We want a first remote-control car for small children, sold as a bare rolling chassis that they build their own car on. It has to take the 5 mm pegs of our building sets and carry about 100 g of blocks, and leave somewhere for clip-on bodies that we may sell later. The handset is a separate job, but it gets two buttons at most, and with those a child must still be able to get anywhere in the room. So it has to turn round inside a 600 mm circle, and start turning within 80 mm of the button being pressed. About 0.4 m/s is fast enough, on hard floors and short carpet, with 4 mm clear under the belly. It should work across 5 m of living room.

The box allows 200 mm long, 155 wide and 60 high. Keep it under 400 g with batteries. Children will lean on it and shove it along by hand with the motor stopped, and that mustn't break the drive. It has to pass the toy tests: 110 N pressing and 90 N pulling. Batteries should be the kind any shop sells, behind a door that needs a tool, and one put in backwards must do no harm.

Plan on 100,000 a year. It's a cheap product, so every piece has to earn its place. We're a toy moulder with a hand assembly line. Moulds should open straight, with side slides only where nothing else will do, and there must be nothing to adjust on the line.

The designer's answer:

**Two buttons and a 600 mm circle**

The two buttons decide the layout. Two motors would steer well, but they need two gearboxes and two motor bridges. A steered front axle needs an actuator, knuckles and a tie rod. With one motor, the buttons can only mean ahead and back, so reversing itself has to steer. I put a small fifth wheel under the nose that stands straight going ahead and swings aside in reverse. The child backs until the car points the right way, then drives on.

I draw the car on its back: z toward the underside, x toward the nose, rear axle at x = 0. The fifth wheel's pin swivels at x = 81.5, y = -11.8. At full swing the car turns about the point where the pin's line meets the rear axle's line. With 30 degrees that point lies 81.5 / tan 30° + 11.8 = 153 mm from the middle of the car. The far front tyre then sweeps a circle of about 0.47 m. With 20 degrees it would be 0.63 m, which is too much.

No actuator moves the wheel. The pin turns with it, and its far end is headed to a 4.4 mm roller under a curved track. The top of the roller pushes on the track, so the pin rolls backward when the car goes ahead and forward when it reverses, until it meets a stop. The roller's path is about 11.7 mm, or 0.84 of a turn, and the car needs about 65 mm for that. The bare 2 mm pin would need about 130 mm, so the head is worth a heading blow.

**What stands on the floor**

The fifth wheel only steers if it carries the nose. The front axle therefore floats 3.8 mm in upright slots, and its wheels press on the floor with little more than their own weight. The car stands on two rear wheels and the fifth.

In the turn the inner rear wheel covers only 44 % of the outer one's distance. A pair locked to one axle would push the nose straight on, and a differential adds several gears. I drive only the outer wheel and let the other turn freely on the axle. The price is a one-sided push when going ahead, so the decoder ramps the motor up over a second.

**Motor, ratio and a child's shove**

Three AA cells give 4.5 V. Two leave no headroom over the radio's 3.0 V supply; four add 23 g and 14.6 mm for speed that nobody asked for. A 130-size motor then runs at 12,500 × 4.5 / 6 = 9,375 rpm. Three stages, 9:32, 10:32 and 10:34, make 38.7 to 1, so the axle turns at 242 rpm. On 41.6 mm tyres that is 0.53 m/s unloaded and about 0.4 loaded. The first and last stages alone would give 1.7 m/s and a third of the torque.

Rated torque at the axle is 0.7 mN m × 38.7 × 0.73 = 0.020 N m. I estimate that the driven tyre slips at 0.8 N, or 0.017 N m, so the motor can use all the grip there is. At stall it gives 0.076 N m.

A shove is worse. With 30 N on the driven wheel and friction of 0.7, the floor can put 30 × 0.7 × 20.8 mm = 0.44 N m into the axle, or 43 N on the last gear's teeth. So that gear sits on twelve 45 degree dogs under a 10 N spring. Without friction they let go at 10 N × 5.9 mm = 0.06 N m; with friction I estimate 0.11, which holds the teeth to 11 N. Either is well above what the tyre can use.

Nylon gears alternate with acetal ones, so no gear meshes with its own material. The acetal case holds motor, gear pins and one axle bearing, so one moulding, with its pegged lid, sets all the centre distances. It hangs on the axle, and the chassis' hump and two deck ribs take its torque. The clutch slides on a hexagon of the axle, so the gearbox finds its own place sideways.

**Axles under a leaning child**

Pressed with 110 N in the middle, each rear wheel takes 55 N, 17.5 mm outside its bush. On the 3 mm shank that is 965 N mm / 2.65 mm³ = 364 MPa. Pressed over the row of sockets on the driven side, that wheel takes 87 N and the shank sees about 570 MPa, so the axle is hardened. Both axles are cold-headed from 4 mm wire and grow thicker from tip to head, so everything threads on from one end. The rear one runs in two bought nylon spacers, 6 mm long.

The fifth wheel may take the whole 110 N. Its 2 mm pin then sees about 690 MPa, counted as a point load, and is hardened too. A nylon carrier holds the near end. An acetal retainer carries the roller's track and both stops, and deck ribs back it. A buttressed fence in the chassis takes side load at the roller's end.

**Two shells and a door**

Chassis and deck are ABS, mostly 1.6 and 2 mm thick, meeting at z = 27. The axle, lamp and hinge-tab openings in the chassis are open toward the deck, so the mould opens straight. The sprue sits between two cells in the battery bay and is drilled off below the floor's face. A 2 mm floor ties each bumper to the tub against the 90 N pull.

The deck has ten peg sockets, 5.3 mm wide, with three crush ribs that grip a 5 mm peg. They are 17.2 mm apart, and the two rows stand four pitches apart. The recesses for clip-on bodies, 1.5 mm deep in the cab's sides, can't be drawn straight, and there I spend two slides.

The door hooks in by two tabs, snaps on a hairpin latch and is locked by a captive M3 screw. Cheeks beside each pole stand 0.5 mm proud of the contact's pip: a plus pole passes between them, while the flat end of a reversed cell can't reach the pip. The contacts are stamped steel, pushed down grooves.

Tyres are hollow TPE, stretched over ribbed hubs and kept on by glued caps.

**Wires and the order of building**

The board sits on the back of the battery box. The slide switch lies in the plus lead and cuts everything. The supply plug has three poles and the motor plug two, so they can't be swapped. No wire crosses a moving joint.

The board's resettable fuse cuts a stalled motor on fresh cells, but tired cells may not trip it. I estimate that the motor's can would then reach up to 86 °C, inside the closed shell. So a bimetal cut-out is glued to the can's flat, beside the gearbox's sleeve. It lies in the motor's red lead and opens at 70 °C, however weak the cells are.

The contacts are pushed into the battery bay first. Then the chassis lies with its open side up and takes the door nut, fifth wheel and retainer, switch, drive with its rear axle, front axle, board and lamps. The deck closes it with six screws from the underside, and the same screws open it for repair. Cells and door come last. Nothing is adjusted; a shoulder sets the clutch spring's length.

**Check against the brief**

- Size: met; 178 mm over the lamps, 138 over the wheel caps, 54 high, in a box of 200 x 155 x 60.
- Mass: about 320 g with cells, an estimate; to be weighed.
- Belly clearance: met; 4.8 mm under the nose screw's boss, where 4 is asked, and still over 4.5 with the fifth wheel's play taken up.
- Turning circle and change-over: 0.47 m and 65 mm by geometry; to be tested, since the front wheels scrub and the roller runs dry, where fluff could make it slide.
- Speed with 100 g of blocks, on floor and carpet: about 0.4 m/s expected on a hard floor; to be tested.
- Straight running with one driven wheel: to be tested. This is the layout's weakest point.
- 110 N and 90 N: to be tested. The steel is worked out above for straight pressing only, and a sideways drag at the same time loads the fifth wheel's pin harder: with a friction of 0.7, 77 N at the tyre's 10.8 mm radius brings it to about 1,340 MPa, again as a point load. Hardened 23MnB4 bears roughly 1,000, so the 2 mm pin must grow before release, with its hub and carrier; at 2.5 mm it would see about 690. For the bumpers I estimate under 30 MPa, against 45 for ABS.
- Shoving: to be tested; the clutch's torque depends on friction and must be measured.
- Tool-locked door and reversed cell: met by shape.
- Pegs and clip-on bodies: met on size for single 5 mm pegs, with a recess in each side of the cab; the pegs' grip is to be tested. The brief doesn't give your sets' pitch, so I have to ask for it before the deck's mould is cut: a block on two pegs must suit the 17.2 mm.
- Radio over 5 m: to be tested.
- Cost: not costed; pieces, moulds and hand assembly have to be priced at 100,000 a year before release.

One danger still needs a test before release: a motor stalled inside the closed shell, on cells from fresh to tired. The cut-out must open before anything near the motor softens, and stay closed in hard play.

design.py (build123d, millimetres) builds the pieces and their assembly, and ends with product, the parts list, where each made piece names the folder of its shop programs. Its other words: bodies: what moves as one, the first standing still; joins: how the copies of a body hold; joints: a tree, each at 0 in the pose drawn; holds_by: the pair that keeps a setting, or hand, or load; stops: copies that meet at the end of a range; couples: gears, screws, belts and cables; springs: their two ends; cables: drawn only; order: each copy with the way it comes from, and how far; show: about six seconds of the product at work; yearly: how many are made in a year; spec: the ratings, loads, sizes and flows of such a product; turn: leaves its place by turning; drives: what moves each axis. Part 1 of 3:

FILE: design.py
"""A child's radio-controlled building car: one motor, four main wheels and a fifth wheel that steers in reverse.

It lies on its back: z points to its underside, +x to its nose, and the rear axle is at x = 0.
"""
from functools import cache
from math import acos, asin, copysign, cos, degrees, radians, sin, sqrt, tan

from build123d import *


# ---- Mouldings
WALL = 1.6
RIB = 1.2
DRAFT = 1.0
FINE_DRAFT = 0.6  # ribs, bores and seats
SINK = 0.4  # how far a rib or boss reaches into the wall that it stands on
PLAY = 0.3  # between two mouldings that must not touch
LEAD_IN = 0.3
CRUSH, CRUSH_LEAD = 0.6, 1.5  # depth of a sharp crush rib, part of it in the wall, and the length of its lead-in
SIDES = (1, -1)

# ---- Levels and plan of the chassis
SEAM = 27  # chassis meets deck
PAN = 37.5  # outside of the floor pan
RIM, FRONT_RIM, RIM_RAMP = 38.7, 40.1, (78, 90)  # edge of the side rims and rear bumper; it rises to the front bumper
SKY, BEYOND = 53, 160  # clear of the chassis, in height and in plan
HALF_WIDTH = 42.2
BAND = 2.0  # rim and bumper, at the edge
BUMPER_FLOOR = 2.0  # it ties each bumper to the tub, at the seam
NOOK_R = 1.5  # where a bumper leaves the side wall
REAR_CORNER, REAR_TUB_R, REAR_BUMPER_R = (-20, 21), 26, 35.4
REAR_TIP_R, REAR_TIP_ANGLE = 7, 109.5
FRONT_CORNER, FRONT_TUB_R, FRONT_BUMPER_R = (84.5, 17.5), 26.8, 37
FRONT_TIP_R, FRONT_TIP_ANGLE = 5.5, 68
GRILLE_HALF, GRILLE_TOP, GRILLE_DEPTH = 16, 33, 1.2  # the back of the number plate, inside the front bumper

# ---- Relief of the underside
TUNNEL_R, COLLAR_R = 11, 10
RING_R, RING_Y, RING_WIDTH = 12, 33, 2.4
HUMP_R, HUMP_LENGTH, HUMP_Y = 14.3, 20, (-28.5, -7.6)
RIDGE_HALF, RIDGE_HEIGHT, RIDGE_X = 5.4, 1.8, (6, 66)
RAIL_TOP, RAIL_Y, RAIL_SLOPE = 41, (18.3, 34.3), 16
TURRET, TURRET_TOP, TURRET_R, TURRET_FOOT_R = (83.5, 0), 48, 18.2, 20.3
TURRET_SLOT, TURRET_SLOT_WIDTH = ((74.8, 1.2), (83.5, 2.3), (93.6, -1.4)), 13.4
TURRET_HOLES, TURRET_HOLE_D = ((75.4, 12.4), (95.9, 9.7), (72.3, -7.6), (76, -10.8), (87.1, -12.8), (92.7, -11.1)), 2.3
FRAME_X, FRAME_Y, FRAME_TOP = (-38.8, -25.6), (-2.2, 25.5), 41.5  # the raised frame round the slider
FRAME_RIB_FROM, FRAME_RIB_PITCH, FRAME_RIB_R = 15, 4.1, 1.9
FRAME_STEP_HALF, FRAME_STEP_FROM, FRAME_STEP_TOP = 4.2, -5.3, 40

# ---- Housing screws: x, y, top of the counterbore, seat of the head
HOUSING_SCREW, HOUSING_SCREW_LENGTH, HOUSING_PILOT, HOUSING_CLEAR = 2.6, 10, 2.05, 2.9
COUNTERBORE_R = 3.25
TIP_ROOM = 0.7  # under a screw's point
REAR_SCREWS = [(-13.2, side * 34.4, PAN, 30.4) for side in SIDES]
FRONT_SCREWS = [(89.7, side * 26.3, RAIL_TOP, 30.4) for side in SIDES]
MIDDLE_SCREW, NOSE_SCREW = (-10.1, -4, 45.4, 39), (106.8, 0, 49, 43.5)
SCREWS = [*REAR_SCREWS, *FRONT_SCREWS, MIDDLE_SCREW, NOSE_SCREW]
SMALL_SCREW, SMALL_SCREW_LENGTH, SMALL_PILOT, SMALL_CLEAR, SMALL_BOSS_R = 2.2, 8, 1.75, 2.4, 2.3  # gearbox and board

# ---- Axles and wheels
TRACK, WHEELBASE = 120, 64.2
REAR_AXLE_Z, FRONT_AXLE_Z = 33, 29.2
FLOAT = REAR_AXLE_Z - FRONT_AXLE_Z  # the front axle floats, so that the fifth wheel carries the nose
AXLE_D, AXLE_WELL = 3, 3.2
AXLE_TIP, TIP_D, AXLE_GRIP = 57, 2.8, 2.76  # y of the knurled end, which passes clear through every bearing; its bore in the hub
JOURNAL_D, FREE_BORE, AXLE_HEAD = 4, 4.2, (6.5, 1.2)  # the axle's thick end, and the head that keeps the free wheel on
AXLE_FLATS, SHOULDER = 3.4, 1  # the hexagon that the clutch drives; the length of a step's cone
BUSH_D, BUSH_LENGTH, SEAT_DEPTH = 7, 6, 1  # the rear bearings are nylon spacers for M3 and M4, in a cradle of the deck
ARCH_WIDTH = 7.1  # their opening in the side wall
TYRE_R, TYRE_HALF, TYRE_BORE_R, LIP_GRIP = 20.8, 9, 14.6, 0.3  # lip and beads are 2 and 3 % under the hub's size
TYRE_SHOULDER = ((20.0, 4.0), (17.7, 7.6))  # radius and half width of the crown
BEAD_R, BEAD_FROM, BEAD_TO, BEAD_WIDTH, BEAD_STRETCH = 13.6, -6, 7.3, 2, 0.4
TYRE_HOLLOW = ((15.5, -4.9), (18.1, 0), (15.5, 5.3))  # the arc of its inside, between the two beads
KEYS, KEY_WIDTH, KEY_HEIGHT = 3, 1.6, 0.7  # ribs that drive the tyre
HUB_BACK, HUB_WEB, HUB_RIBS, HUB_RIB, HUB_RIB_BACK = -7.6, 2.4, 6, 2, (-9.4, -2.5)
BOSS_R, BOSS_END, NOSE_R, NOSE_END = 4, -15.6, 3.2, -17.4
HUB_GRIP, CAP_SPIGOT, CAP_PLAY = 8.8, 2.8, 0.05

# ---- Fifth wheel
PIVOT, PIN_Z = (81.5, -11.8), 43
SKEW, SWING = 23, 30
FIFTH_ARM, FIFTH_R, FIFTH_WIDTH, FIFTH_HUB_R = 14.3, 10.8, 5.5, 4
KNURLS, KNURL_DEPTH = 52, 0.45
FIFTH_HUB_PROUD, FIFTH_SLEEVE_R = 0.3, 1.9  # the hub's ends beyond the tyre, and its sleeve on the far side
FIFTH_WEB_R, FIFTH_KEYS, FIFTH_KEY_D = 7, 6, 1.6  # the hub's pierced web, round which the tyre is moulded
PIN_D, PIN_GRIP, PIN_RUN, PIN_POINT = 2, 1.94, 2.15, 0.2
FIFTH_PIN_BACK, ROLLER_R, ROLLER = 1.3, 2.2, (20.7, 23.9)  # from the pivot: the pin's near end, and its head, which is a roller
GUIDE_R, GUIDE_OVER = (20.55, 24), 12  # the roller's curved track, and the degrees that each of its stops takes
FENCE_R, FENCE_SPAN, BUTTRESSES = (24.2, 26.2), (-6, 34), (-1, 14, 28.5)  # they take the wheel's side load at the roller's end
RING_WINDOW = ((96, 102), (3.5, 9.5))  # where the retainer's ring gives way to the track
CARRIER_R, CARRIER_NOSE, SPIGOT_R, SPIGOT_LENGTH, CARRIER_FOOT = 2.3, 4.2, 1.6, 6, 3.2
RETAINER_R, RETAINER_TOP, RETAINER_PLATE, EAR_R = 17, 36.5, 1.5, 6.3
PIN_LIFT = 0.45  # between the roller, which runs on the retainer, and the chassis' keeper

# ---- Battery bay and door
BAY_X, BAY_HALF, BAY_FLOOR = (16.5, 60.7), 28.9, 20.6  # three AA cells, IEC LR6, 14.5 x 50.5 at most
BAY_MIDDLE = sum(BAY_X) / 2
LEDGE = PAN - WALL
CELL_R, CELL_LENGTH, CELL_PITCH, CELL_Z = 7.15, 50.3, 14.6, 28.3
SADDLE_Y, SADDLE_TOP, SADDLE_R = 15, 25, 7.3
RAMP_KNEE, RAMP_ANGLE = 32, 30  # the bay's end walls lean out, and lead a cell in against its spring
CHEEK_X, CHEEK_TOP, CHEEK_PROUD = (3, 5.8), 30, 0.5  # beside each pole: they hold the contact, and keep a reversed cell off it
GROOVE_HALF, GROOVE_DEPTH = 4.38, 0.6  # the contact's slot behind them
GATE_R, GATE_DEPTH = 2, 1.2  # the dimple between two cells where the sprue is drilled off
POLE_SIGN, POLE_SIGN_Y = (4, 1, 0.3), 21  # plus and minus on the floor, as IEC 62115 asks
DOOR_HALF, DOOR_GAP, DOOR_SWING = 39.3, 0.3, 22
HINGE_TAB_Y, HINGE_TAB_WIDTH, HINGE_TAB_REACH, HINGE_TAB_ROOT, HINGE_TAB_TOP = 35.5, 5, 2.3, 3.7, LEDGE - PLAY
DOOR_HEEL_Y, DOOR_HEEL = 22, 0.12  # two heels bear on the bay's rear wall and keep the barb in its catch
LUG_Y, LUG_HALF, LUG_FROM, LUG_FLOOR, LUG_TOP = 26.3, 5.2, 58, 37.3, 40.6  # screw lug on one side, latch on the other
DOOR_SCREW_X, DOOR_SCREW_SEAT, SCOOP_X = 69.5, 38.5, 73.8
DOOR_SCREW, DOOR_SCREW_LENGTH, DOOR_SCREW_HEAD, DOOR_CLEAR, DOOR_COUNTERBORE = 3, 8, (5.6, 2.4), 3.3, 6.2  # head as ISO 7045 M3
DOOR_SCREW_WAIST = (2.2, 4.8)  # the thread is screwed right through the door's tapped hole, and then stays captive
NUT_FLATS, NUT_HEIGHT, NUT_Z = 5.5, 2.4, 31.1  # ISO 4032 M3
LATCH_WINDOW = (63.4, 73.6)
LATCH_TOP, LATCH_BEND, LATCH_R, LATCH_LEG, LATCH_BARB, LATCH_SPREAD = 40.2, (69.1, 31.6), 0.9, 1.4, 0.8, 15
LATCH_CATCH, LATCH_GRIP, LATCH_GRIP_R = RAIL_TOP - WALL - PLAY, RAIL_TOP + 2, 2.8  # it lets go at about 3.5 N on the thumb tab
DOOR_BOXES = [(18.6, 24.6, 20.6, 32, 2.5), (48, 57.2, 20, 33, 3), (46.8, 56, -28.4, -16, 3)]  # x, x, y, y, height
EXHAUST, EXHAUST_R, EXHAUST_RISE = (26, -22.8), 3.0, 2.4  # the elbow of the mock exhaust
PIPE_R, PIPE_PITCH = 1.4, 2.9

# ---- Cell contacts, heights from the bay's floor
STRIP, STRIP_R = 0.4, 0.4
CONTACT_HALF, CONTACT_BAR, CONTACT_KNEE, CONTACT_LIP, CONTACT_CORNER = 4, 9.7, 11.2, 3.4, 0.6
BARB, BARB_Y, BARB_LENGTH = 0.45, 3, 1.5  # each barb is drawn as deep as it bites into its groove's wall
PIP_D, PIP_HEIGHT = 2, 0.9  # it meets a plus pole, or centres a spring
TAG_WIDTH, TAG_LENGTH, TAG_HOLE, TAG_SLOT = 2.4, 6.5, 1, (2.9, 1.0)
CONTACT_BACK = BAY_HALF - 0.03
CONTACT_FACE = CONTACT_BACK - STRIP
CHEEK_FACE = CONTACT_FACE - PIP_HEIGHT - CHEEK_PROUD
SPRING_D, SPRING_WIRE, SPRING_COILS, SPRING_FREE = 5, 0.55, 5, 8.8  # 4 N on the shortest cell, 6.7 N on the longest
SPRING_FITTED = 2 * CONTACT_FACE - PIP_HEIGHT - CELL_LENGTH

# ---- Slider and switch
SLIDER_AT, SLIDER_TRAVEL = (-32.2, 7.5), 4
KNOB, KNOB_TOP, KNOB_WING, KNOB_SPARE = (5.4, 7.4), 44.6, (8.6, 4, 1), 0.4
SWITCH, SWITCH_TOP, LEVER = (12.7, 6.9, 8), 38.5, (4, 3, 4)
SWITCH_PIN_PITCH, SWITCH_PIN_LENGTH, BRACKET_END = 4.7, 3.2, 33

# ---- Lamps: centre of the bumper's corner, its radius, bearing of the lens, y of the stem, x of the stem's end, how far the lens stands out,
# and the bearing of the back plate
LAMP_Z, STEM_R, STEM_BORE_R = 31.6, 3.5, 2.0
LENS, LAMP_BACK, LAMP_GAP = (23.5, 9.2), (22, 8.4), 0.15
REAR_LAMP = (REAR_CORNER, REAR_BUMPER_R, 152, 32.5, -36, 1.6, 152)
FRONT_LAMP = (FRONT_CORNER, FRONT_BUMPER_R, 36, 36, 97.5, 2.3, 41)
LAMP_SEAT, BEZEL = 2.2, 2  # the bumper's thickness at a lamp, and how far the arch round the back plate stands out from it
NICHES = ((REAR_CORNER, REAR_TUB_R, 152, 9.4, 2.2), (FRONT_CORNER, FRONT_TUB_R, 49, 7.6, 1.3))  # at the stems: tub's corner, bearing, width, depth

# ---- Deck
DECK_WALL = 2.0
FLANGE = SEAM - WALL  # the deck's rim, which backs the bumpers' floors
CREST_FROM, CREST_TOP = 91.5, 21  # the front bumper goes on past the seam
CAB_FRONT, CAB_INSET, CAB_CORNER = 67.5, 0.3, 4
PANEL_X, PANEL_Z, PANEL_DEPTH = (15.5, 47.5), (3.6, 18), 1.5  # the recess in which a body's side clip sits
PANEL_LEAD_X, PANEL_LEAD_DEPTH = (24, 39), 0.4
BONNET_FRONT, BONNET_HALF, BONNET_CORNER, BONNET_TOP, BONNET_SLOPE = 113.2, 35.4, 18, 17, 10
SCREEN_FOOT, SCREEN_HALF, SCREEN_RAKE = 86, 30, 42  # the windscreen
SOCKET_R, SOCKET_DEPTH, SOCKET_PITCH, SOCKETS = 2.65, 7, 17.2, 5  # for 5 mm building pegs
SOCKET_RIBS, SOCKET_GRIP_R = 3, 2.45  # only these crush ribs grip the peg
POST_R, POST_CORE_R = 2.7, 1.7
LOCATORS, LOCATOR_DEPTH, LOCATOR_RISE, LOCATOR_LEAD = (-20.5, 11.5, 80), 2.4, 4.5, (1, 2.5)
WHEEL_RIBS = (((78, 85.5), PIVOT[1]), ((79, 94), 9.3))  # x, x and y of the ribs under the fifth wheel's pivot and guide
NUT_RIB = ((70.9, 72.9), (-27.9, -23.3), 11.2)  # x, x, y, y and foot of the rib that backs the door's nut

# ---- Gearbox, in its own frame: x as the car's, y up from the axle, z away from the motor
MODULE, SHIFT, BACKLASH, ROOT_FLARE = 0.6, 0.35, 0.1, 0.12  # contact ratios 1.37 to 1.44, and still over 1 with all play taken up
MOTOR_STAGE, MIDDLE_STAGE, AXLE_STAGE = (9, 32), (10, 32), (10, 34)  # pinion and wheel
AXLE_STAGE_ANGLE, MIDDLE_STAGE_ANGLE, MOTOR_STAGE_ANGLE = 224, 148, 258  # from each wheel to its pinion
CASE_Y, CASE_WALL, CASE_DEPTH, CASE_R, CASE_BOTTOM, CASE_CORNER = -9.6, 1.4, 15.5, 12.5, -26.8, 6
CASE_SCREWS, CASE_PEGS, PEG_R, PEG_LENGTH = ((7.6, -19.6), (-26.3, -20.3)), ((-11.5, 9.3), (-4, -24)), 0.9, 3.5
FIRST_HUB, SECOND_HUB, END_PLAY, GEAR_PLAY, SLEEVE_R = (3.15, 10.45), (6.35, 14.95), 0.15, 0.1, 2.1
FIRST_WHEEL, SECOND_WHEEL, AXLE_WHEEL, MOTOR_PINION = (3.5, 6), (6.7, 9.7), (10.4, 14.4), (2.3, 9)
GEAR_PIN_LENGTH, GEAR_PIN_FROM = 16, (-1.5, 0.9)  # they are pressed into the case, down to these floors
PRESSURE_ANGLE, GEARBOX_RIBS = 20, (-22, -2)
MOTOR_D, MOTOR_FLATS, MOTOR_LENGTH, MOTOR_CAP, MOTOR_SLEEVE = 20.1, 15.1, 25, 5, 14  # 130 frame
MOTOR_GRIP, MOTOR_RIB_Y = 0.04, 4.5  # six crush ribs in the sleeve
MOTOR_BOSS, MOTOR_SHAFT, MOTOR_TAB, MOTOR_TAB_AT = (6.1, 1.6), 9, 3, 0.33 * MOTOR_D
CUT_OUT = (3.5, 6, 14)  # the thermal cut-out on the motor's can, as x, y and z of the car
RATIO = MOTOR_STAGE[1] / MOTOR_STAGE[0] * MIDDLE_STAGE[1] / MIDDLE_STAGE[0] * AXLE_STAGE[1] / AXLE_STAGE[0]

# ---- Slip clutch under the axle gear, in the gearbox's frame; it rides over at 0.11 N m, 1.5 times the motor's stall torque
CLUTCH_HUB, CLUTCH_HEX, CLUTCH_SLEEVE_R, CLUTCH_SEAT_R, CLUTCH_SPIGOT_R = (2.2, 21.9), (9, 16), 2.9, 3.5, 3.1
CLUTCH_R, CLUTCH_FACE = 7.2, AXLE_WHEEL[0] + RIB
DOGS, DOG_R, DOG_HEIGHT, DOG_LAND = 12, (4.7, 7.1), 0.7, 0.4  # with flanks of 45 degrees
CLUTCH_COLLAR, CLUTCH_COLLAR_R = (20.2, 22.2), 5.2
WELD_SHEAR, WELD_DEPTH = 0.2, 1  # the band on the spigot that melts into the collar's bore: its interference a side, and its length
CLUTCH_SPRING_D, CLUTCH_WIRE, CLUTCH_COILS, CLUTCH_FREE = 9.2, 0.8, 2.5, 9.5  # 10 N at rest, 12 N on top of the dogs
CLUTCH_FITTED = CLUTCH_COLLAR[0] - AXLE_WHEEL[1]
CUP_R, CUP_END, BEARING_ENDS = 5.6, CLUTCH_COLLAR[1] + END_PLAY, (-2.5, 25)  # the lid's cup over the spring; the axle's bearings in case and lid
NEST_R, NEST_TOP = 3.1, 4.5  # a loose ring that holds the clutch in line until the axle is in

# ---- Receiver board, in its own frame
BOARD, BOARD_CORNER, BOARD_THICK, BOARD_Z = (36, 32), 1.5, 1.6, 12.3
BOARD_HOLES = ((-CELL_PITCH / 2, 12), (CELL_PITCH / 2, -12))
SUPPLY_SOCKET, MOTOR_SOCKET = (-11.7, 1), (-11.7, -8.5)
SUPPLY_POLES, MOTOR_POLES = 3, 2  # so that the cells can't be plugged across the bridge
PH_PITCH, PH_BODY, PH_HOLE, PH_PLUG_OUT = 2, (6.25, 3.9, 4.8), 0.75, 2  # JST PH, side entry; the body's width beyond its outer pins
WIRE_D = 1.2  # 26 AWG


def polar(centre, radius, angle):
    return centre[0] + radius * cos(radians(angle)), centre[1] + radius * sin(radians(angle))


def centres(stage):
    return MODULE * sum(stage) / 2


SECOND_AT = polar((0, 0), centres(AXLE_STAGE), AXLE_STAGE_ANGLE)
FIRST_AT = polar(SECOND_AT, centres(MIDDLE_STAGE), MIDDLE_STAGE_ANGLE)
MOTOR_AT = polar(FIRST_AT, centres(MOTOR_STAGE), MOTOR_STAGE_ANGLE)
GEAR_PINS = list(zip((FIRST_AT, SECOND_AT), (FIRST_HUB, SECOND_HUB), GEAR_PIN_FROM))
MOTOR_X, MOTOR_Z, MOTOR_END = MOTOR_AT[0], REAR_AXLE_Z + MOTOR_AT[1], CASE_Y + MOTOR_LENGTH
CUT_OUT_AT = (MOTOR_X + MOTOR_FLATS / 2, CASE_Y + MOTOR_SLEEVE + PLAY + CUT_OUT[1] / 2, MOTOR_Z)  # on the can's flat, beside the sleeve
RETAINER_Z = FRONT_SCREWS[0][3] - WALL - RETAINER_PLATE
BUSH_Y = TRACK / 2 + NOSE_END - END_PLAY - BUSH_LENGTH  # its inner end
BUMPER_WALL = BAND + 2 * (RIM - SEAM) * tan(radians(DRAFT))  # at the seam
CELLS_X, CELL_WAYS = [BAY_MIDDLE + k * CELL_PITCH for k in (-1, 0, 1)], (1, -1, 1)  # the side of each plus pole
GATE_AT = (BAY_MIDDLE - CELL_PITCH / 2, 0)
CONTACTS = [(CELLS_X[0], 1, 1), (CELLS_X[2], -1, 1), (BAY_MIDDLE - CELL_PITCH / 2, -1, 2), (BAY_MIDDLE + CELL_PITCH / 2, 1, 2)]  # x, side, cells
BASE = (Align.CENTER, Align.CENTER, Align.MIN)
HANG = (Align.CENTER, Align.CENTER, Align.MAX)


# ---- Features that the mouldings share

def lean(height, angle=DRAFT):
    return abs(height) * tan(radians(angle))


def prism(sketch, z0, z1, draft=DRAFT, edge=0):
    """A sketch at z0, drawn to z1 with draft; its far edge may be rounded."""
    with BuildPart() as body:
        extrude(sketch, abs(z1 - z0), dir=(0, 0, 1), taper=draft)
        if edge:
            fillet(body.faces().sort_by(Axis.Z)[-1].edges(), edge)
    return body.part.solid().transformed(offset=(0, 0, z0)) if z1 > z0 else body.part.solid().mirror(Plane.XY.offset(z0 / 2))


def block(xs, ys, z0, z1, draft=FINE_DRAFT, corner=0, edge=0):
    """A drafted block that has its size at z0."""
    with BuildSketch() as plan:
        with Locations((sum(xs) / 2, sum(ys) / 2)):
            Rectangle(abs(xs[1] - xs[0]), abs(ys[1] - ys[0]))
        if corner:
            fillet(plan.vertices(), corner)
    return prism(plan.sketch, z0, z1, draft, edge)


def post(at, radius, z0, z1, draft=FINE_DRAFT):
    """A round boss or core that has its radius at z0; it narrows toward z1, or widens with a negative draft."""
    plane = Plane((at[0], at[1], z0), x_dir=(1, 0, 0), z_dir=(0, 0, z1 - z0))
    if not draft:
        return Solid.make_cylinder(radius, abs(z1 - z0), plane)
    return Solid.make_cone(radius, radius - lean(z1 - z0, draft), abs(z1 - z0), plane)


def pilot(at, diameter, mouth, end):
    """A plain hole with a lead-in."""
    return post(at, diameter / 2, mouth, end, 0) + post(at, diameter / 2 + LEAD_IN, mouth, mouth + copysign(LEAD_IN, end - mouth), 45)


def about(middle, half):
    return middle - half, middle + half


def crush_rib(z0, z1):
    """A sharp rib whose crest lies on the z axis and faces -x; it runs out toward z1."""
    with BuildPart() as rib:
        with BuildSketch(Plane.XY.offset(z0)):
            Polygon((0, 0), (CRUSH, -0.7 * CRUSH), (CRUSH, 0.7 * CRUSH), align=None)
        extrude(amount=z1 - z0)
        split(bisect_by=Plane((CRUSH - 0.1, 0, z1), z_dir=(CRUSH_LEAD, 0, copysign(CRUSH, z0 - z1))))
    return rib.part


def notch(plane, width, top, span):
    """A round-headed slot through a wall, open toward the deck; top is the centre of its head."""
    with BuildPart() as slot:
        with BuildSketch(plane.offset(span[0])):
            with BuildLine():
                foot = width / 2 + lean(top - SEAM + 1, FINE_DRAFT)
                Polyline((-width / 2, top), (-foot, SEAM - 1), (foot, SEAM - 1), (width / 2, top))
                ThreePointArc((width / 2, top), (0, top + width / 2), (-width / 2, top))
            make_face()
        extrude(amount=span[1] - span[0], dir=plane.z_dir)
    return slot.part


def curved_wall(radii, angles, z0, z1):
    """A drafted wall that curves about the fifth wheel's pivot; angles count from straight ahead."""
    with BuildSketch() as wedge:
        Polygon(PIVOT, *[polar(PIVOT, 2 * radii[1], 90 - a) for a in angles[::-1]], align=None)
    with BuildPart() as wall:
        add(post(PIVOT, radii[1], z0, z1, DRAFT))
        add(post(PIVOT, radii[0], z0, z1, -DRAFT), mode=Mode.SUBTRACT)
        add(prism(wedge.sketch, z0, z1), mode=Mode.INTERSECT)
    return wall.part


def outline(inset):
    """The car's plan over rims and bumpers."""
    rear_tip = polar(REAR_CORNER, REAR_BUMPER_R - REAR_TIP_R, REAR_TIP_ANGLE)
    front_tip = polar(FRONT_CORNER, FRONT_BUMPER_R - FRONT_TIP_R, FRONT_TIP_ANGLE)
    nook_y = HALF_WIDTH + NOOK_R
    wrap = degrees(asin((front_tip[1] - nook_y) / (FRONT_TIP_R + NOOK_R)))
    front_nook = polar(front_tip, FRONT_TIP_R + NOOK_R, 180 + wrap)
    with BuildSketch() as plan:
        with BuildLine():
            nose = CenterArc(FRONT_CORNER, FRONT_BUMPER_R - inset, 0, FRONT_TIP_ANGLE)
            CenterArc(front_tip, FRONT_TIP_R - inset, FRONT_TIP_ANGLE, 180 + wrap - FRONT_TIP_ANGLE)
            ahead = CenterArc(front_nook, NOOK_R + inset, wrap, -90 - wrap)
            behind = CenterArc((rear_tip[0] + REAR_TIP_R + NOOK_R, nook_y), NOOK_R + inset, 270, -90)
            tip = CenterArc(rear_tip, REAR_TIP_R - inset, 0, REAR_TIP_ANGLE)
            tail = CenterArc(REAR_CORNER, REAR_BUMPER_R - inset, REAR_TIP_ANGLE, 180 - REAR_TIP_ANGLE)
            Line(ahead @ 1, behind @ 0)
            Line(behind @ 1, tip @ 0)
            mirror(about=Plane.XZ)
            for end in (nose @ 0, tail @ 1):
                Line(end, (end.X, -end.Y))
        make_face()
    return Sketch([face if face.normal_at().Z > 0 else -face for face in plan.faces()])


def tub_plan(inset):
    """The plan of the chassis inside the bumpers, before its sides are trimmed."""
    with BuildSketch() as plan:
        with BuildLine():
            nose = CenterArc(FRONT_CORNER, FRONT_TUB_R - inset, 0, 89)
            tail = CenterArc(REAR_CORNER, REAR_TUB_R - inset, 89, 91)
            Line(nose @ 1, tail @ 0)
            mirror(about=Plane.XZ)
            for end in (nose @ 0, tail @ 1):
                Line(end, (end.X, -end.Y))
        make_face()
    return Sketch([face if face.normal_at().Z > 0 else -face for face in plan.faces()])


def vault(radius, ys, length=0, edge=0):
    """A round hump over the rear axle, drawn out backward by length."""
    with BuildPart() as hump:
        with BuildSketch(Plane.XZ.offset(-max(ys))):
            with Locations((-length / 2, REAR_AXLE_Z)):
                SlotCenterToCenter(length, 2 * radius) if length else Circle(radius)
        extrude(amount=abs(ys[1] - ys[0]))
        split(bisect_by=Plane.XY.offset(REAR_AXLE_Z + 1))
        if length:
            add(block(about(-length / 2, length + radius), ys, REAR_AXLE_Z, SKY), mode=Mode.INTERSECT)
        if edge:
            fillet([e for e in hump.edges() if e.center().Z > PAN and abs(e.tangent_at(0.5).Y) < 0.5], edge)
    return hump.part


def ridge(xs, drop=0):
    """The mock drive-shaft tunnel along the middle."""
    with BuildPart() as body:
        with BuildSketch(Plane.YZ.offset(xs[0])):
            with BuildLine():
                crown = ThreePointArc((-RIDGE_HALF, PAN - drop), (0, PAN + RIDGE_HEIGHT - drop), (RIDGE_HALF, PAN - drop))
                Polyline(crown @ 1, (RIDGE_HALF, PAN - drop - SINK), (-RIDGE_HALF, PAN - drop - SINK), crown @ 0)
            make_face()
        extrude(amount=xs[1] - xs[0], dir=(1, 0, 0))
    return body.part


def poles(cells):
    """Where the cells stand, from the middle of their contact."""
    return [(k - (cells - 1) / 2) * CELL_PITCH for k in range(cells)]


# ---- Chassis

def niches(grow):
    return [Pos(centre[0], side * centre[1]) * Rot(0, 0, side * bearing)
            * block((radius - depth - grow, radius + 3), about(0, width / 2 + grow + 0.2), RAIL_TOP + 1, SEAM - 2, DRAFT)
            for centre, radius, bearing, width, depth in NICHES for side in SIDES]


def lamp_arches(grow, depth):
    """The seats of the lamps' back plates inside the bumpers, open toward the deck; grown, the bezels round them."""
    half, high = (size / 2 + PLAY + grow for size in LAMP_BACK)
    foot, top = SEAM - (not grow), LAMP_Z + high
    arches = []
    for centre, radius, *_, bearing in (REAR_LAMP, FRONT_LAMP):
        with BuildPart() as arch:
            with BuildSketch(Plane.YZ) as face:
                Polygon((-half - lean(top - foot), foot), (half + lean(top - foot), foot), (half, top), (-half, top), align=None)
                fillet(face.vertices().group_by(Axis.Y)[-1], high)
            extrude(amount=radius)
            add(post((0, 0), radius - LAMP_SEAT + grow / 2, top + 1, foot - 1, -DRAFT), mode=Mode.INTERSECT)
            add(post((0, 0), radius - LAMP_SEAT - depth, top + 1, foot - 1, DRAFT), mode=Mode.SUBTRACT)
        arches += [Pos(centre[0], side * centre[1]) * Rot(0, 0, side * bearing) * arch.part for side in SIDES]
    return arches


def bay_mouth(grow):
    """The funnel between the bay's leaning end walls, down to the faces of the cheeks"""
    knee = BAY_HALF + lean(RAMP_KNEE - BAY_FLOOR, FINE_DRAFT) + grow / cos(radians(RAMP_ANGLE))
    low, high = knee - lean(RAMP_KNEE - SEAM, RAMP_ANGLE), knee + lean(PAN - RAMP_KNEE, RAMP_ANGLE)
    with BuildPart() as mouth:
        with BuildSketch(Plane.YZ):
            Polygon((-low, SEAM), (low, SEAM), (high, PAN), (-high, PAN), align=None)
        extrude(amount=BEYOND)
        add(block((BAY_X[0] - grow, BAY_X[1] + grow), about(0, HALF_WIDTH), RAIL_TOP + 2, BAY_FLOOR), mode=Mode.INTERSECT)
    return mouth.part


def bay_fittings():
    """Saddles for the cells, grooved cheeks beside each pole, and the poles' signs"""
    long, wide, high = POLE_SIGN
    with BuildPart() as fittings:
        add([block((BAY_X[0] - SINK, BAY_X[1] + SINK), about(side * SADDLE_Y, RIB / 2), BAY_FLOOR - SINK, SADDLE_TOP) for side in SIDES])
        with Locations(*[(x, 0, CELL_Z + SADDLE_R - CELL_R) for x in CELLS_X]):
            Cylinder(SADDLE_R, CELL_LENGTH, rotation=(90, 0, 0), mode=Mode.SUBTRACT)
        face = CHEEK_FACE - lean(CELL_Z - BAY_FLOOR, FINE_DRAFT)
        add([block([x + way * v for v in CHEEK_X], (side * face, side * (BAY_HALF + SINK)), BAY_FLOOR - SINK, CHEEK_TOP)
             for x in CELLS_X for way in SIDES for side in SIDES])
        add([block(about(x, GROOVE_HALF), (side * (BAY_HALF - GROOVE_DEPTH), side * (BAY_HALF + 1)), CHEEK_TOP, BAY_FLOOR - 1)
             for x in CELLS_X for side in SIDES], mode=Mode.SUBTRACT)
        add(bay_mouth(0), mode=Mode.SUBTRACT)
        with BuildSketch(Plane.XY.offset(BAY_FLOOR + high)):
            with Locations(*[(x, side * POLE_SIGN_Y) for x in CELLS_X for side in SIDES]):
                Rectangle(long, wide)
            with Locations(*[(x, way * POLE_SIGN_Y) for x, way in zip(CELLS_X, CELL_WAYS)]):
                Rectangle(wide, long)
        extrude(amount=-high - SINK)
    return fittings.solids()


def roller_fence():
    """The keeper over the fifth wheel's roller, and the fence at its end, buttressed to the turret's wall"""
    root, foot = TURRET_TOP - WALL + SINK, PIN_Z - 1.5
    with BuildPart() as fence:
        add(curved_wall((GUIDE_R[0] + 0.75, FENCE_R[0] + 0.5), (FENCE_SPAN[0] + 1, FENCE_SPAN[1] - 1), root, PIN_Z + ROLLER_R + PIN_LIFT))
        add(curved_wall(FENCE_R, FENCE_SPAN, root, foot))
        add([Pos(*PIVOT) * Rot(0, 0, -angle) * block(about(0, WALL / 2), (FENCE_R[0] + 0.5, 2 * TURRET_R), root, foot + 0.3) for angle in BUTTRESSES])
        add(post(TURRET, TURRET_R + 0.3, foot - 1, root + 1, 10), mode=Mode.INTERSECT)
    return fence.part


@cache
def chassis_form(inset):
    """The chassis as one solid, before bay and counterbores are sunk; with an inset, the room inside its walls."""
    foot, soft = SEAM - bool(inset), (0 if inset else 1)
    with BuildPart() as rails:
        add([block((BAY_X[1] - 2, BEYOND), (side * (RAIL_Y[0] + inset), side * (RAIL_Y[1] - inset)), PAN - inset - SINK, RAIL_TOP - inset, RAIL_SLOPE,
                   edge=0.9 * soft) for side in SIDES])
        add(prism(tub_plan(inset + 0.3 * soft), foot, SKY), mode=Mode.INTERSECT)
    with BuildPart() as turret:
        with Locations((*TURRET, LEDGE - 1)):
            slope = (TURRET_FOOT_R - TURRET_R) / (TURRET_TOP - PAN)
            Cone(TURRET_FOOT_R + (WALL + 1) * slope - inset, TURRET_R + inset * slope - inset, TURRET_TOP - inset - LEDGE + 1, align=BASE)
        if soft:
            fillet(turret.edges().sort_by(Axis.Z)[-1], 1.3)
    with BuildPart() as form:
        add(prism(tub_plan(inset), foot, PAN - inset, edge=0.9 * soft))
        add(vault(COLLAR_R - inset, about(0, HALF_WIDTH + 1)))
        add(prism(outline(inset), foot, SKY), mode=Mode.INTERSECT)
        add(vault(TUNNEL_R - inset, about(0, RING_Y - inset)))
        add(vault(HUMP_R - inset, (HUMP_Y[0] + inset, HUMP_Y[1] - inset), HUMP_LENGTH, 1.5 * soft))
        add([rails.part, turret.part])
        add(niches(inset), mode=Mode.SUBTRACT)
        add(block((FRAME_X[0] + inset, FRAME_X[1] - inset), (FRAME_Y[0] + inset, FRAME_RIB_FROM + 0.6 - inset / 4), LEDGE - 1, FRAME_TOP - inset, 2,
                  edge=0.7 * soft))
        for (x, y, top, _), start in ((MIDDLE_SCREW, LEDGE - 1), (NOSE_SCREW, foot)):
            add(post((x, y), COUNTERBORE_R + WALL - inset - 0.05, top - inset, start, -DRAFT))
    return form.part


def chassis_hollows(grow):
    """What is sunk into the chassis from outside; grown by the wall, it gives the walls of bay and bosses."""
    top = RAIL_TOP + 2
    xs = (BAY_X[0] - grow, BAY_X[1] + grow)
    sunk = [block(xs, about(0, DOOR_HALF + 0.1 + grow), top, LEDGE - grow),
            block(xs, about(0, BAY_HALF + lean(top - BAY_FLOOR, FINE_DRAFT) + grow), top, BAY_FLOOR - grow),
            block((LUG_FROM - 10, DOOR_SCREW_X + LUG_HALF + DOOR_GAP + grow), about(-LUG_Y, LUG_HALF + DOOR_GAP + grow), top, LUG_FLOOR - grow,
                  corner=LUG_HALF + grow),
            block((LUG_FROM, LATCH_WINDOW[0] + 0.5), about(LUG_Y, LUG_HALF + DOOR_GAP + grow), top, LUG_FLOOR - grow),
            post((SCOOP_X, -LUG_Y), LUG_HALF + 0.6 + 1.3 * grow, RAIL_TOP + 0.5, LUG_FLOOR + 0.3 - grow, 42), bay_mouth(grow)]
    return sunk + [post((x, y), COUNTERBORE_R + grow - 0.1, seat - grow, max(mouth, RING_R + REAR_AXLE_Z) + 1, -DRAFT)
                   for x, y, mouth, seat in SCREWS]


def chassis_notches():
    """Openings in the walls that run out toward the deck: axles, lamp stems and the door's hinge tabs."""
    wall = HALF_WIDTH - WALL
    cuts = [notch(Plane.XZ, JOURNAL_D + 2 * PLAY, REAR_AXLE_Z, about(0, wall)),
            notch(Plane.XZ.shift_origin((WHEELBASE, 0, 0)), AXLE_WELL + 0.1, REAR_AXLE_Z - 0.15, about(0, HALF_WIDTH + 1))]
    for side in SIDES:
        cuts.append(notch(Plane.XZ, ARCH_WIDTH, REAR_AXLE_Z, sorted((side * (BUSH_Y - 0.05), side * (HALF_WIDTH + 1)))))
        cuts.append(block((BAY_X[0] - 3.5, BAY_X[0] + 6), about(side * HINGE_TAB_Y, HINGE_TAB_WIDTH / 2 + DOOR_GAP), LEDGE - 3, LEDGE, 0))
        for centre, radius, bearing, y, end, *_ in (REAR_LAMP, FRONT_LAMP):
            ahead = 1 if bearing < 90 else -1
            span = sorted((end - ahead * PLAY, centre[0] + ahead * radius))
            cuts.append(notch(Plane.YZ.shift_origin((0, side * y, 0)), 2 * STEM_R + 0.2, LAMP_Z, span))
    return cuts


def turret_openings():
    """The curved slot in which the fifth wheel swings, and the holes round it."""
    with BuildPart() as openings:
        with BuildSketch(Plane.XY.offset(TURRET_TOP - WALL - 0.2)):
            SlotArc(Edge.make_three_point_arc(*TURRET_SLOT), TURRET_SLOT_WIDTH)
            with Locations(*TURRET_HOLES):
                Circle(TURRET_HOLE_D / 2)
        extrude(amount=WALL + 1, dir=(0, 0, 1))
    return openings.part


@cache
def make_chassis():
    """The lower housing: floor pan, bumpers, axle tunnel, gear hump, battery bay and the fifth wheel's turret."""
    ceiling = TURRET_TOP - WALL
    sx, sy = SLIDER_AT
    with BuildPart() as rim:  # side rims and both bumpers are one band
        add(prism(outline(0), SEAM, RAIL_TOP))
        add(prism(outline(BAND + lean(RIM - SEAM) - lean(RAIL_TOP - RIM)), RAIL_TOP, SEAM), mode=Mode.SUBTRACT)
        with BuildSketch(Plane.XZ):
            with BuildLine():
                rise = Spline((RIM_RAMP[0], RIM), (RIM_RAMP[1], FRONT_RIM), tangents=((1, 0), (1, 0)))
                Polyline(rise @ 1, (BEYOND, FRONT_RIM), (BEYOND, SKY), (-BEYOND, SKY), (-BEYOND, RIM), rise @ 0)
            make_face()
        extrude(amount=TRACK, both=True, mode=Mode.SUBTRACT)
        crosses = lambda edge: abs(edge.center().X - sum(RIM_RAMP) / 2) < 7 and edge.length < 3
        fillet([edge for edge in rim.edges() if edge.bounding_box().min.Z > RIM - 0.1 and not crosses(edge)], 0.8)
        back = FRONT_CORNER[0] + FRONT_BUMPER_R - BUMPER_WALL
        add(block((back - GRILLE_DEPTH, back + 1.6), about(0, GRILLE_HALF), SEAM, GRILLE_TOP, DRAFT, corner=1.1, edge=0.9))
        add([prism(outline(BAND / 2), SEAM, SEAM + BUMPER_FLOOR), *lamp_arches(RIB, BEZEL)])
        add(lamp_arches(0, REAR_TUB_R / 2), mode=Mode.SUBTRACT)
    with BuildPart() as room:
        add(chassis_form(WALL))
        add(chassis_hollows(WALL), mode=Mode.SUBTRACT)
    with BuildPart() as bay:  # the part of the battery box that stands out beyond the seam
        add(chassis_hollows(WALL)[1])
        split(bisect_by=Plane.XY.offset(SEAM + 1), keep=Keep.BOTTOM)
    with BuildSketch() as nut_wall:
        with Locations((DOOR_SCREW_X, -LUG_Y)):
            RegularPolygon(NUT_FLATS / 2 + 1.05, 6, major_radius=False, rotation=30)
    with BuildSketch() as nut_seat:
        with Locations((DOOR_SCREW_X, -LUG_Y)):
            RegularPolygon(NUT_FLATS / 2 - 0.03, 6, major_radius=False, rotation=30)

    with BuildPart() as chassis:
        add([chassis_form(0), rim.part, bay.part])
        # rings on the axle tunnel, the ridge, and the ribs and step of the slider's frame
        add([vault(RING_R, about(side * RING_Y, RING_WIDTH / 2), edge=0.9) for side in SIDES])
        add(ridge(RIDGE_X))
        add([block(about(sx + k * FRAME_RIB_PITCH, FRAME_RIB_R + 0.4), (FRAME_RIB_FROM - 2, FRAME_Y[1] - 0.5 * abs(k)), PAN - SINK, FRAME_TOP - 0.2,
                   5, corner=FRAME_RIB_R, edge=1.3) for k in (-1, 0, 1)])
        add(block(about(sx, FRAME_STEP_HALF), (FRAME_STEP_FROM, FRAME_Y[0] + 1), PAN - SINK, FRAME_STEP_TOP, 3, edge=0.7))
        add([room.part, *chassis_hollows(0)], mode=Mode.SUBTRACT)
        add([block(about(sx, FRAME_RIB_PITCH + 0.6), (FRAME_RIB_FROM + 1.6, FRAME_Y[1] - 2.4), LEDGE - 1, FRAME_TOP - 2.6, 3),
             block(about(sx, FRAME_STEP_HALF - WALL), (FRAME_STEP_FROM + WALL, FRAME_Y[0] + WALL + SINK), LEDGE - 1, FRAME_STEP_TOP - WALL, 3)],
            mode=Mode.SUBTRACT)

        # inside: pockets of the rear bushes, webs of the rear bosses, switch brackets, motor stop, board bosses
        inside = [*bay_fittings(), prism(nut_wall.sketch, LUG_FLOOR - WALL + SINK, NUT_Z, FINE_DRAFT)]
        for side in SIDES:
            wall = side * (HALF_WIDTH - WALL)
            crown, end = REAR_AXLE_Z + COLLAR_R - WALL, BUSH_Y - 0.05
            inside.append(block(about(0, ARCH_WIDTH / 2 + 0.7), (side * (end - WALL), side * end), crown + 0.15, SEAM + 0.2, edge=0.5))
            inside += [block((way * (BUSH_D / 2 - 0.2), way * (BUSH_D / 2 + WALL)), (side * (end - RIB), wall + side * SINK), crown - SINK, SEAM)
                       for way in SIDES]
            x, y, _, seat = REAR_SCREWS[side < 0]
            inside.append(block(about(x, 1.3), (y + side * (COUNTERBORE_R + 0.8), wall + side * SINK), LEDGE + SINK, seat - 1))
            inside.append(block((FRAME_X[0] + 1, FRAME_X[1] - 1), (sy + side * (SWITCH[0] / 2 - 1.6), sy + side * (SWITCH[0] / 2 + 1.4)),
                                FRAME_TOP - WALL + SINK, BRACKET_END))
        inside.append(block(about(MOTOR_X + 5, 0.8), (MOTOR_END + 0.2, MOTOR_END + 5), LEDGE + SINK, MOTOR_Z - 2))
        inside.append(post(GATE_AT, GATE_R + WALL, BAY_FLOOR - WALL + SINK, BAY_FLOOR - WALL - GATE_DEPTH, 45))
        inside += [post((BAY_MIDDLE + x, -y), SMALL_BOSS_R, BOARD_Z, BAY_FLOOR - WALL + SINK, -DRAFT) for x, y in BOARD_HOLES]
        inside += [roller_fence(), post(PIVOT, SPIGOT_R + 1.3, ceiling + SINK, PIN_Z + CARRIER_R + PLAY, 0)]  # and the carrier's seat
        add(inside)

        # openings
        cuts = [turret_openings(), *chassis_notches(), prism(nut_seat.sketch, NUT_Z + NUT_HEIGHT, NUT_Z - 1, 0),
                post((DOOR_SCREW_X, -LUG_Y), DOOR_CLEAR / 2, LUG_FLOOR + 1, NUT_Z, 0),
                post(PIVOT, SPIGOT_R + 0.1, PIN_Z, ceiling + 0.25 + PLAY, 0),
                block(LATCH_WINDOW, about(LUG_Y, LUG_HALF + DOOR_GAP), LEDGE - 1, RAIL_TOP + 1, 0),
                block(about(sx, KNOB[0] / 2 + PLAY), about(sy, (KNOB[1] + SLIDER_TRAVEL) / 2 + KNOB_SPARE), SWITCH_TOP - 1, FRAME_TOP + 1, 0),
                block(about(sx, SWITCH[1] / 2 + 0.15), about(sy, SWITCH[0] / 2 + 0.15), BRACKET_END - 1, SWITCH_TOP)]
        cuts += [post((x, y), HOUSING_CLEAR / 2, seat + 1, seat - WALL - 1, 0) for x, y, _, seat in SCREWS]
        cuts += [pilot((BAY_MIDDLE + x, -y), SMALL_PILOT, BOARD_Z, BOARD_Z + SMALL_SCREW_LENGTH - BOARD_THICK + TIP_ROOM) for x, y in BOARD_HOLES]
        cuts += [block(about(x, TAG_SLOT[0] / 2), (side * BAY_HALF, side * (BAY_HALF - TAG_SLOT[1])), BAY_FLOOR - WALL - 1, BAY_FLOOR + 0.5, 0)
                 for x, side, cells in CONTACTS if cells == 1]
        add(cuts, mode=Mode.SUBTRACT)
        with Locations((*GATE_AT, BAY_FLOOR)):
            Cone(0, GATE_R, GATE_DEPTH, align=HANG, mode=Mode.SUBTRACT)
    return chassis.part


# ---- Deck

def cab_plan(inset):
    half, front = HALF_WIDTH - CAB_INSET - inset, CAB_FRONT - inset
    with BuildSketch() as plan:
        add(tub_plan(inset))
        with Locations((front, 0)):
            Rectangle(BEYOND, 2 * half, align=(Align.MAX, Align.CENTER), mode=Mode.INTERSECT)
        fillet(plan.vertices().filter_by_position(Axis.X, REAR_CORNER[0] - 20, front + 1), CAB_CORNER - inset)
    return Sketch([face if face.normal_at().Z > 0 else -face for face in plan.faces()])


def deck_form(inset):
    """Cab, windscreen and bonnet; with an inset, the room inside them."""
    foot, soft = (SEAM + 1 if inset else FLANGE + SINK), (0 if inset else 1)
    flare = lean(foot - FLANGE, BONNET_SLOPE) - inset
    with BuildPart() as screen:
        add(block((CAB_FRONT - 10, SCREEN_FOOT + 5), about(0, SCREEN_HALF - inset), FLANGE, inset + 0.8, 4))
        split(bisect_by=Plane((SCREEN_FOOT, 0, FLANGE), z_dir=(cos(radians(SCREEN_RAKE)), 0, -sin(radians(SCREEN_RAKE)))).offset(-inset),
              keep=Keep.BOTTOM)
        if soft:
            fillet(screen.faces().sort_by(Axis.X)[-1].edges().sort_by(Axis.Y)[::3], 2.5)
    return [prism(cab_plan(inset), foot, inset, FINE_DRAFT, 1.2 * soft), screen.part,
            block((CAB_FRONT - 2 * BONNET_CORNER, BONNET_FRONT + flare), about(0, BONNET_HALF + flare), foot, BONNET_TOP + inset, BONNET_SLOPE,
                  BONNET_CORNER + flare, 2 * soft)]


def side_panels(grow):
    """The recesses in the cab's sides; grown, the walls behind them."""
    face = HALF_WIDTH - CAB_INSET - lean(FLANGE - sum(PANEL_Z) / 2, FINE_DRAFT)
    if grow:
        return [block((PANEL_X[0] - grow, PANEL_X[1] + grow), (side * (face - PANEL_DEPTH - grow), side * HALF_WIDTH), 0, PANEL_Z[1] + grow)
                for side in SIDES]
    cuts = []
    for side in SIDES:
        into = Plane((0, side * (HALF_WIDTH + 1), 0), x_dir=(1, 0, 0), z_dir=(0, -side, 0))
        for xs, zs, depth in ((PANEL_X, PANEL_Z, PANEL_DEPTH), (PANEL_LEAD_X, (PANEL_Z[1] - 1, FLANGE - 0.5), PANEL_LEAD_DEPTH)):
            cuts.append(into.location * block(xs, [side * z for z in zs], 0, HALF_WIDTH + 1 - face + depth, 0))
    return cuts


def deck_sockets():
    return [(REAR_SCREWS[0][0] + k * SOCKET_PITCH, side * REAR_SCREWS[0][1]) for k in range(SOCKETS) for side in SIDES]


def pilot_end(seat):
    return seat - HOUSING_SCREW_LENGTH - TIP_ROOM


def deck_cores():
    """What is sunk into the deck's top: the building sockets, and the cores of the tall posts."""
    with BuildPart() as socket:
        add([post((0, 0), SOCKET_R, 0, SOCKET_DEPTH), post((0, 0), SOCKET_R + 0.5, 0, 1, 45)])
        with PolarLocations(SOCKET_GRIP_R, SOCKET_RIBS):
            add(crush_rib(SOCKET_DEPTH, 1), mode=Mode.SUBTRACT)
    cores = [Pos(*at) * socket.part for at in deck_sockets()]
    cores += [post((x, y), SOCKET_GRIP_R - 0.2, SOCKET_DEPTH - 1, pilot_end(seat) - RIB) for x, y, _, seat in REAR_SCREWS]
    return cores + [post((x, y), POST_CORE_R, start - 1, pilot_end(seat) - RIB)
                    for (x, y, _, seat), start in ((MIDDLE_SCREW, 0), (NOSE_SCREW, BONNET_TOP))]


def locator(x, side):
    """A finger inside the chassis' side wall, with a long lead-in."""
    face, back, top = HALF_WIDTH - WALL - 0.15, HALF_WIDTH - WALL - LOCATOR_DEPTH + 0.3, SEAM + LOCATOR_RISE
    corners = [(back, SEAM - 2 * SINK), (face, SEAM - 2 * SINK), (face, top - LOCATOR_LEAD[1]), (face - LOCATOR_LEAD[0], top), (back, top)]
    with BuildPart() as finger:
        with BuildSketch(Plane.YZ.offset(x)):
            Polygon(*[(side * y, z) for y, z in corners][::side], align=None)
        extrude(amount=0.5, both=True)
    return finger.part

@cache
def make_deck():
    """The upper housing, on which the child builds."""
    roof, bonnet, flange = DECK_WALL - SINK, BONNET_TOP + DECK_WALL - SINK, SEAM - SINK
    wall, cradle = HALF_WIDTH - WALL, REAR_AXLE_Z - ARCH_WIDTH / 2 + SEAT_DEPTH
    with BuildPart() as room:
        add(deck_form(DECK_WALL))
        add(side_panels(WALL), mode=Mode.SUBTRACT)
    with BuildPart() as crest:
        add(prism(outline(0.2), FLANGE + 1, CREST_TOP))
        add(prism(outline(BAND + 0.2), CREST_TOP, FLANGE + 1), mode=Mode.SUBTRACT)
        fillet(crest.faces().sort_by(Axis.Z)[0].edges(), 0.8)
        add(block((CREST_FROM, BEYOND), about(0, TRACK), FLANGE + 1, CREST_TOP - 1, DRAFT), mode=Mode.INTERSECT)
    with BuildPart() as deck:
        add([prism(outline(0.05), SEAM, FLANGE), crest.part, *deck_form(0)])
        add([room.part, *side_panels(0)], mode=Mode.SUBTRACT)

        # screw posts and building sockets
        inside = [post((x, y), POST_R, seat - WALL, roof, -FINE_DRAFT) for x, y, _, seat in (*REAR_SCREWS, MIDDLE_SCREW)]
        inside += [post((x, y), POST_R, RETAINER_Z, bonnet, -FINE_DRAFT) for x, y, _, _ in FRONT_SCREWS]
        inside.append(post(NOSE_SCREW, POST_R, NOSE_SCREW[3] - WALL, bonnet, -FINE_DRAFT))
        inside.append(block((NOSE_SCREW[0] + 2, BONNET_FRONT - 1.7), about(0, 1.4), bonnet, SEAM - 0.2))
        for k, (x, y) in enumerate(deck_sockets()):
            inside.append(post((x, y), SOCKET_R + 1.3, roof, pilot_end(REAR_SCREWS[0][3]) if k < 2 else SOCKET_DEPTH + RIB))
            inside.append(block(about(x, 0.7), [copysign(v, y) for v in (abs(y) + SOCKET_R + 0.6, wall - 0.6)], roof, SOCKET_DEPTH))

        # ribs that locate the chassis, cradle the rear bushes, close the other notches, and back gearbox and switch
        for side in SIDES:
            across = lambda a, b: (side * a, side * b)
            inside += [block(about(x, 0.8), across(wall - LOCATOR_DEPTH, wall + 0.15), roof, SEAM - 0.2) for x in LOCATORS if x < CAB_FRONT]
            inside += [locator(x, side) for x in LOCATORS]
            inside.append(block(about(0, 0.8), across(wall - LOCATOR_DEPTH, wall + 0.15), roof, cradle - SINK))
            inside.append(block(about(0, ARCH_WIDTH / 2 - 0.1), across(wall - 0.65, HALF_WIDTH - 0.2), flange, cradle, edge=0.5))
            inside.append(block(about(WHEELBASE, AXLE_WELL / 2 - 0.1), across(wall, HALF_WIDTH - 0.2), flange, FRONT_AXLE_Z - AXLE_D / 2, 0,
                                edge=0.4))
            for (centre, radius, _, y, *_), ahead in ((REAR_LAMP, -1), (FRONT_LAMP, 1)):
                x = centre[0] + ahead * sqrt((radius - 1.3) ** 2 - (y - centre[1]) ** 2)
                inside.append(post((x, side * y), 0.9, flange, LAMP_Z - STEM_R - LAMP_GAP, 0))
        inside += [block(about(x, RIB / 2), (CASE_Y - 1, CASE_Y - CASE_DEPTH), roof, REAR_AXLE_Z + CASE_BOTTOM - PLAY) for x in GEARBOX_RIBS]
        back = SLIDER_AT[0] - SWITCH[1] / 2
        inside.append(block((back - 0.3, back + 1.5), about(SLIDER_AT[1], SWITCH[0] / 2 - 1), roof, SWITCH_TOP - SWITCH[2] - 0.05))
        inside.append(block((REAR_CORNER[0] - REAR_TUB_R + 1.2, back + 0.5), about(SLIDER_AT[1], 0.75), roof, SEAM - 4))

        # ribs that take the fifth wheel's load and back the door's nut
        inside += [block(xs, about(y, WALL / 2 + 0.1), bonnet, RETAINER_Z) for xs, y in WHEEL_RIBS]
        inside.append(block(*NUT_RIB, NUT_Z - 0.2))
        add(inside)

        add([pilot(screw, HOUSING_PILOT, RETAINER_Z if screw in FRONT_SCREWS else screw[3] - WALL, pilot_end(screw[3])) for screw in SCREWS],
            mode=Mode.SUBTRACT)
        add(deck_cores(), mode=Mode.SUBTRACT)
        with Locations((0, 0, REAR_AXLE_Z)):
            Cylinder(ARCH_WIDTH / 2, TRACK, rotation=(90, 0, 0), mode=Mode.SUBTRACT)
    return deck.part


# ---- Battery door

def latch_legs(radius):
    """Top of the near leg, the bend, and the catch on the far leg of the door's hairpin latch, on its inside or outside."""
    near, far = polar(LATCH_BEND, radius, 180 + LATCH_SPREAD), polar(LATCH_BEND, radius, -LATCH_SPREAD)
    top = LATCH_TOP - (1.4 if radius > LATCH_R else 0)
    root, catch = (near[0] - lean(top - near[1], LATCH_SPREAD), top), (far[0] + lean(LATCH_CATCH - far[1], LATCH_SPREAD), LATCH_CATCH)
    return root, near, polar(LATCH_BEND, radius, 270), far, catch


def pipe(start, end, radius, top):
    """A half-sunk pipe on the door whose back lies at top."""
    way = Vector(*end) - Vector(*start)
    return Solid.make_cylinder(radius, way.length, Plane((*start, top - radius), z_dir=way))


@cache
def make_battery_door(hole=DOOR_SCREW):
    """It hooks in by two tabs, snaps shut on a hairpin latch, and is locked by a captive screw against small children."""
    x0, x1 = BAY_X[0] + DOOR_GAP, BAY_X[1] - DOOR_GAP
    inner, outer = latch_legs(LATCH_R), latch_legs(LATCH_R + LATCH_LEG)
    barb = LATCH_WINDOW[1] + LATCH_BARB
    runs = [((EXHAUST[0], -2), EXHAUST), (EXHAUST, (DOOR_BOXES[2][0] + 1, EXHAUST[1]))]
    with BuildPart() as relief:  # mock exhaust and brake pipes
        add([pipe(*run, EXHAUST_R, PAN + EXHAUST_RISE) for run in runs])
        with Locations((*EXHAUST, PAN + EXHAUST_RISE - EXHAUST_R)):
            Sphere(EXHAUST_R + 0.05)
        add([pipe((DOOR_BOXES[0][1] - 1, LUG_Y + k * PIPE_PITCH), (DOOR_BOXES[1][0] + 1, LUG_Y + k * PIPE_PITCH), PIPE_R, PAN + PIPE_R - 0.05)
             for k in (-1, 0, 1)])
        split(bisect_by=Plane.XY.offset(PAN - SINK))
    with BuildPart() as door:
        add(block((x0, x1), about(0, DOOR_HALF - DOOR_GAP + 0.1), LEDGE, PAN, DRAFT, corner=1, edge=0.3))
        add([relief.part, ridge((x0 + 0.35, x1 - 0.35))])
        add([block((a, b), (c, d), PAN - SINK, PAN + high, 6, corner=1.3, edge=0.8) for a, b, c, d, high in DOOR_BOXES])
        with BuildSketch() as lug:
            with Locations((DOOR_SCREW_X, -LUG_Y)):
                Circle(LUG_HALF)
                Rectangle(DOOR_SCREW_X - LUG_FROM, 2 * LUG_HALF, align=(Align.MAX, Align.CENTER))
        add(prism(lug.sketch, LUG_FLOOR, LUG_TOP, DRAFT, 0.5))
        with BuildPart() as latch:
            with BuildSketch(Plane.XZ.offset(-LUG_Y - LUG_HALF - 1)):
                with BuildLine():
                    root = DOOR_BOXES[1][1] - 1
                    Polyline(outer[1], outer[0], (x1, outer[0][1]), (x1, LEDGE), (root, LEDGE), (root, LATCH_TOP), inner[0], inner[1])
                    ThreePointArc(*inner[1:4])
                    Polyline(inner[3], inner[4], (inner[4][0] + 0.1, LATCH_GRIP), (outer[4][0] - 0.05, LATCH_GRIP), outer[4], (barb, LATCH_CATCH),
                             (barb, LATCH_CATCH - 0.5),
                             (outer[4][0] - lean(4, LATCH_SPREAD), LATCH_CATCH - 4), outer[3])
                    ThreePointArc(*outer[1:4])
                make_face()
            extrude(amount=2 * LUG_HALF + 2, dir=(0, -1, 0))
            with BuildSketch(Plane.YZ) as width:  # the far leg ends in a rounded thumb tab
                foot = LUG_HALF - lean(LATCH_GRIP - SEAM, FINE_DRAFT)
                Polygon((LUG_Y - foot, SEAM), (LUG_Y + foot, SEAM), (LUG_Y + LUG_HALF, LATCH_GRIP), (LUG_Y - LUG_HALF, LATCH_GRIP), align=None)
                fillet(width.vertices().group_by(Axis.Y)[-1], LATCH_GRIP_R)
            extrude(amount=BEYOND, mode=Mode.INTERSECT)
        # hinge tabs, heels, cores behind the relief and ribs between the cells
        for side in SIDES:
            add(block((x0 - HINGE_TAB_REACH, x0 + HINGE_TAB_ROOT), about(side * HINGE_TAB_Y, HINGE_TAB_WIDTH / 2), HINGE_TAB_TOP,
                      HINGE_TAB_TOP - WALL, DRAFT, edge=0.4))
            add(block((x0, x0 + HINGE_TAB_ROOT), about(side * HINGE_TAB_Y, HINGE_TAB_WIDTH / 2), HINGE_TAB_TOP, LEDGE, 0))
            add(block((x0 - DOOR_HEEL, x0 + RIB), about(side * DOOR_HEEL_Y, 2), LEDGE, LEDGE - RIB, edge=0.3))
        cores = [block((a + WALL, b - WALL), (c + WALL, d - WALL), LEDGE - 1, PAN + high - WALL, 3) for a, b, c, d, high in DOOR_BOXES]
        cores += [ridge((x0 + WALL, x1 - WALL), WALL + 0.05), post((DOOR_SCREW_X, -LUG_Y), DOOR_COUNTERBORE / 2, DOOR_SCREW_SEAT, LUG_TOP + 1, 0),
                  post((DOOR_SCREW_X, -LUG_Y), hole / 2, LEDGE, LUG_TOP, 0)]
        cores += [block(about(EXHAUST[0], 1.2), (EXHAUST[1] - 1.2, -RIDGE_HALF - 1.4), LEDGE - 1, PAN + 0.5, 3),
                  block((EXHAUST[0], DOOR_BOXES[2][0] - 0.4), about(EXHAUST[1], 1.1), LEDGE - 1, PAN + 0.4, 3)]
        add(cores, mode=Mode.SUBTRACT)
        add([block(about(BAY_MIDDLE + way * CELL_PITCH / 2, 0.5), about(side * (SADDLE_Y - 2), 6), LEDGE + SINK, LEDGE - 2) for way in SIDES
             for side in SIDES])
    return door.part


# ---- Lamps and slider

def lamp_shell(radii, size, bearing):
    """An oval plate that follows the bumper's curve, with draft from its middle; radii: the face on the bumper, and the free one."""
    high, way = size[1] / 2 + 0.5, (1 if radii[1] > radii[0] else -1)
    with BuildPart() as shell:
        with BuildSketch(Plane.XZ):
            with BuildLine():
                seat = radii[0] + way * lean(high)
                Polyline((radii[1] - way * 0.7, -high), (seat, -high), (radii[0], 0), (seat, high), (radii[1] - way * 0.7, high))
                ThreePointArc((radii[1] - way * 0.7, high), (radii[1], 0), (radii[1] - way * 0.7, -high))
            make_face()
        revolve(axis=Axis.Z)
        with BuildSketch(Plane.YZ.rotated((0, 0, bearing))):
            SlotOverall(*size)
        extrude(amount=max(radii) + 1, mode=Mode.INTERSECT)
    return shell.part


def lamp(centre, radius, bearing, y, end, proud, back):
    """A lens outside the bumper, a back plate inside it, and a stem that the two housings trap. Its origin is the corner's centre."""
    ahead, offset = (1 if bearing < 90 else -1), y - centre[1]
    inside = radius - LAMP_SEAT
    with BuildPart() as stem:
        with BuildSketch(Plane.YZ.offset(end - centre[0])):
            with Locations((offset, 0)):
                Circle(STEM_R)
        extrude(amount=radius, dir=(ahead, 0, 0))
        Cylinder(radius + 0.6, 4 * STEM_R, mode=Mode.INTERSECT)
    with BuildPart() as body:
        add([stem.part, lamp_shell((radius + LAMP_GAP, radius + proud), LENS, bearing),
             lamp_shell((inside - LAMP_GAP, inside - 1.8), LAMP_BACK, back)])
        add(stem_core(centre, radius, bearing, y, end), mode=Mode.SUBTRACT)
    return body.part
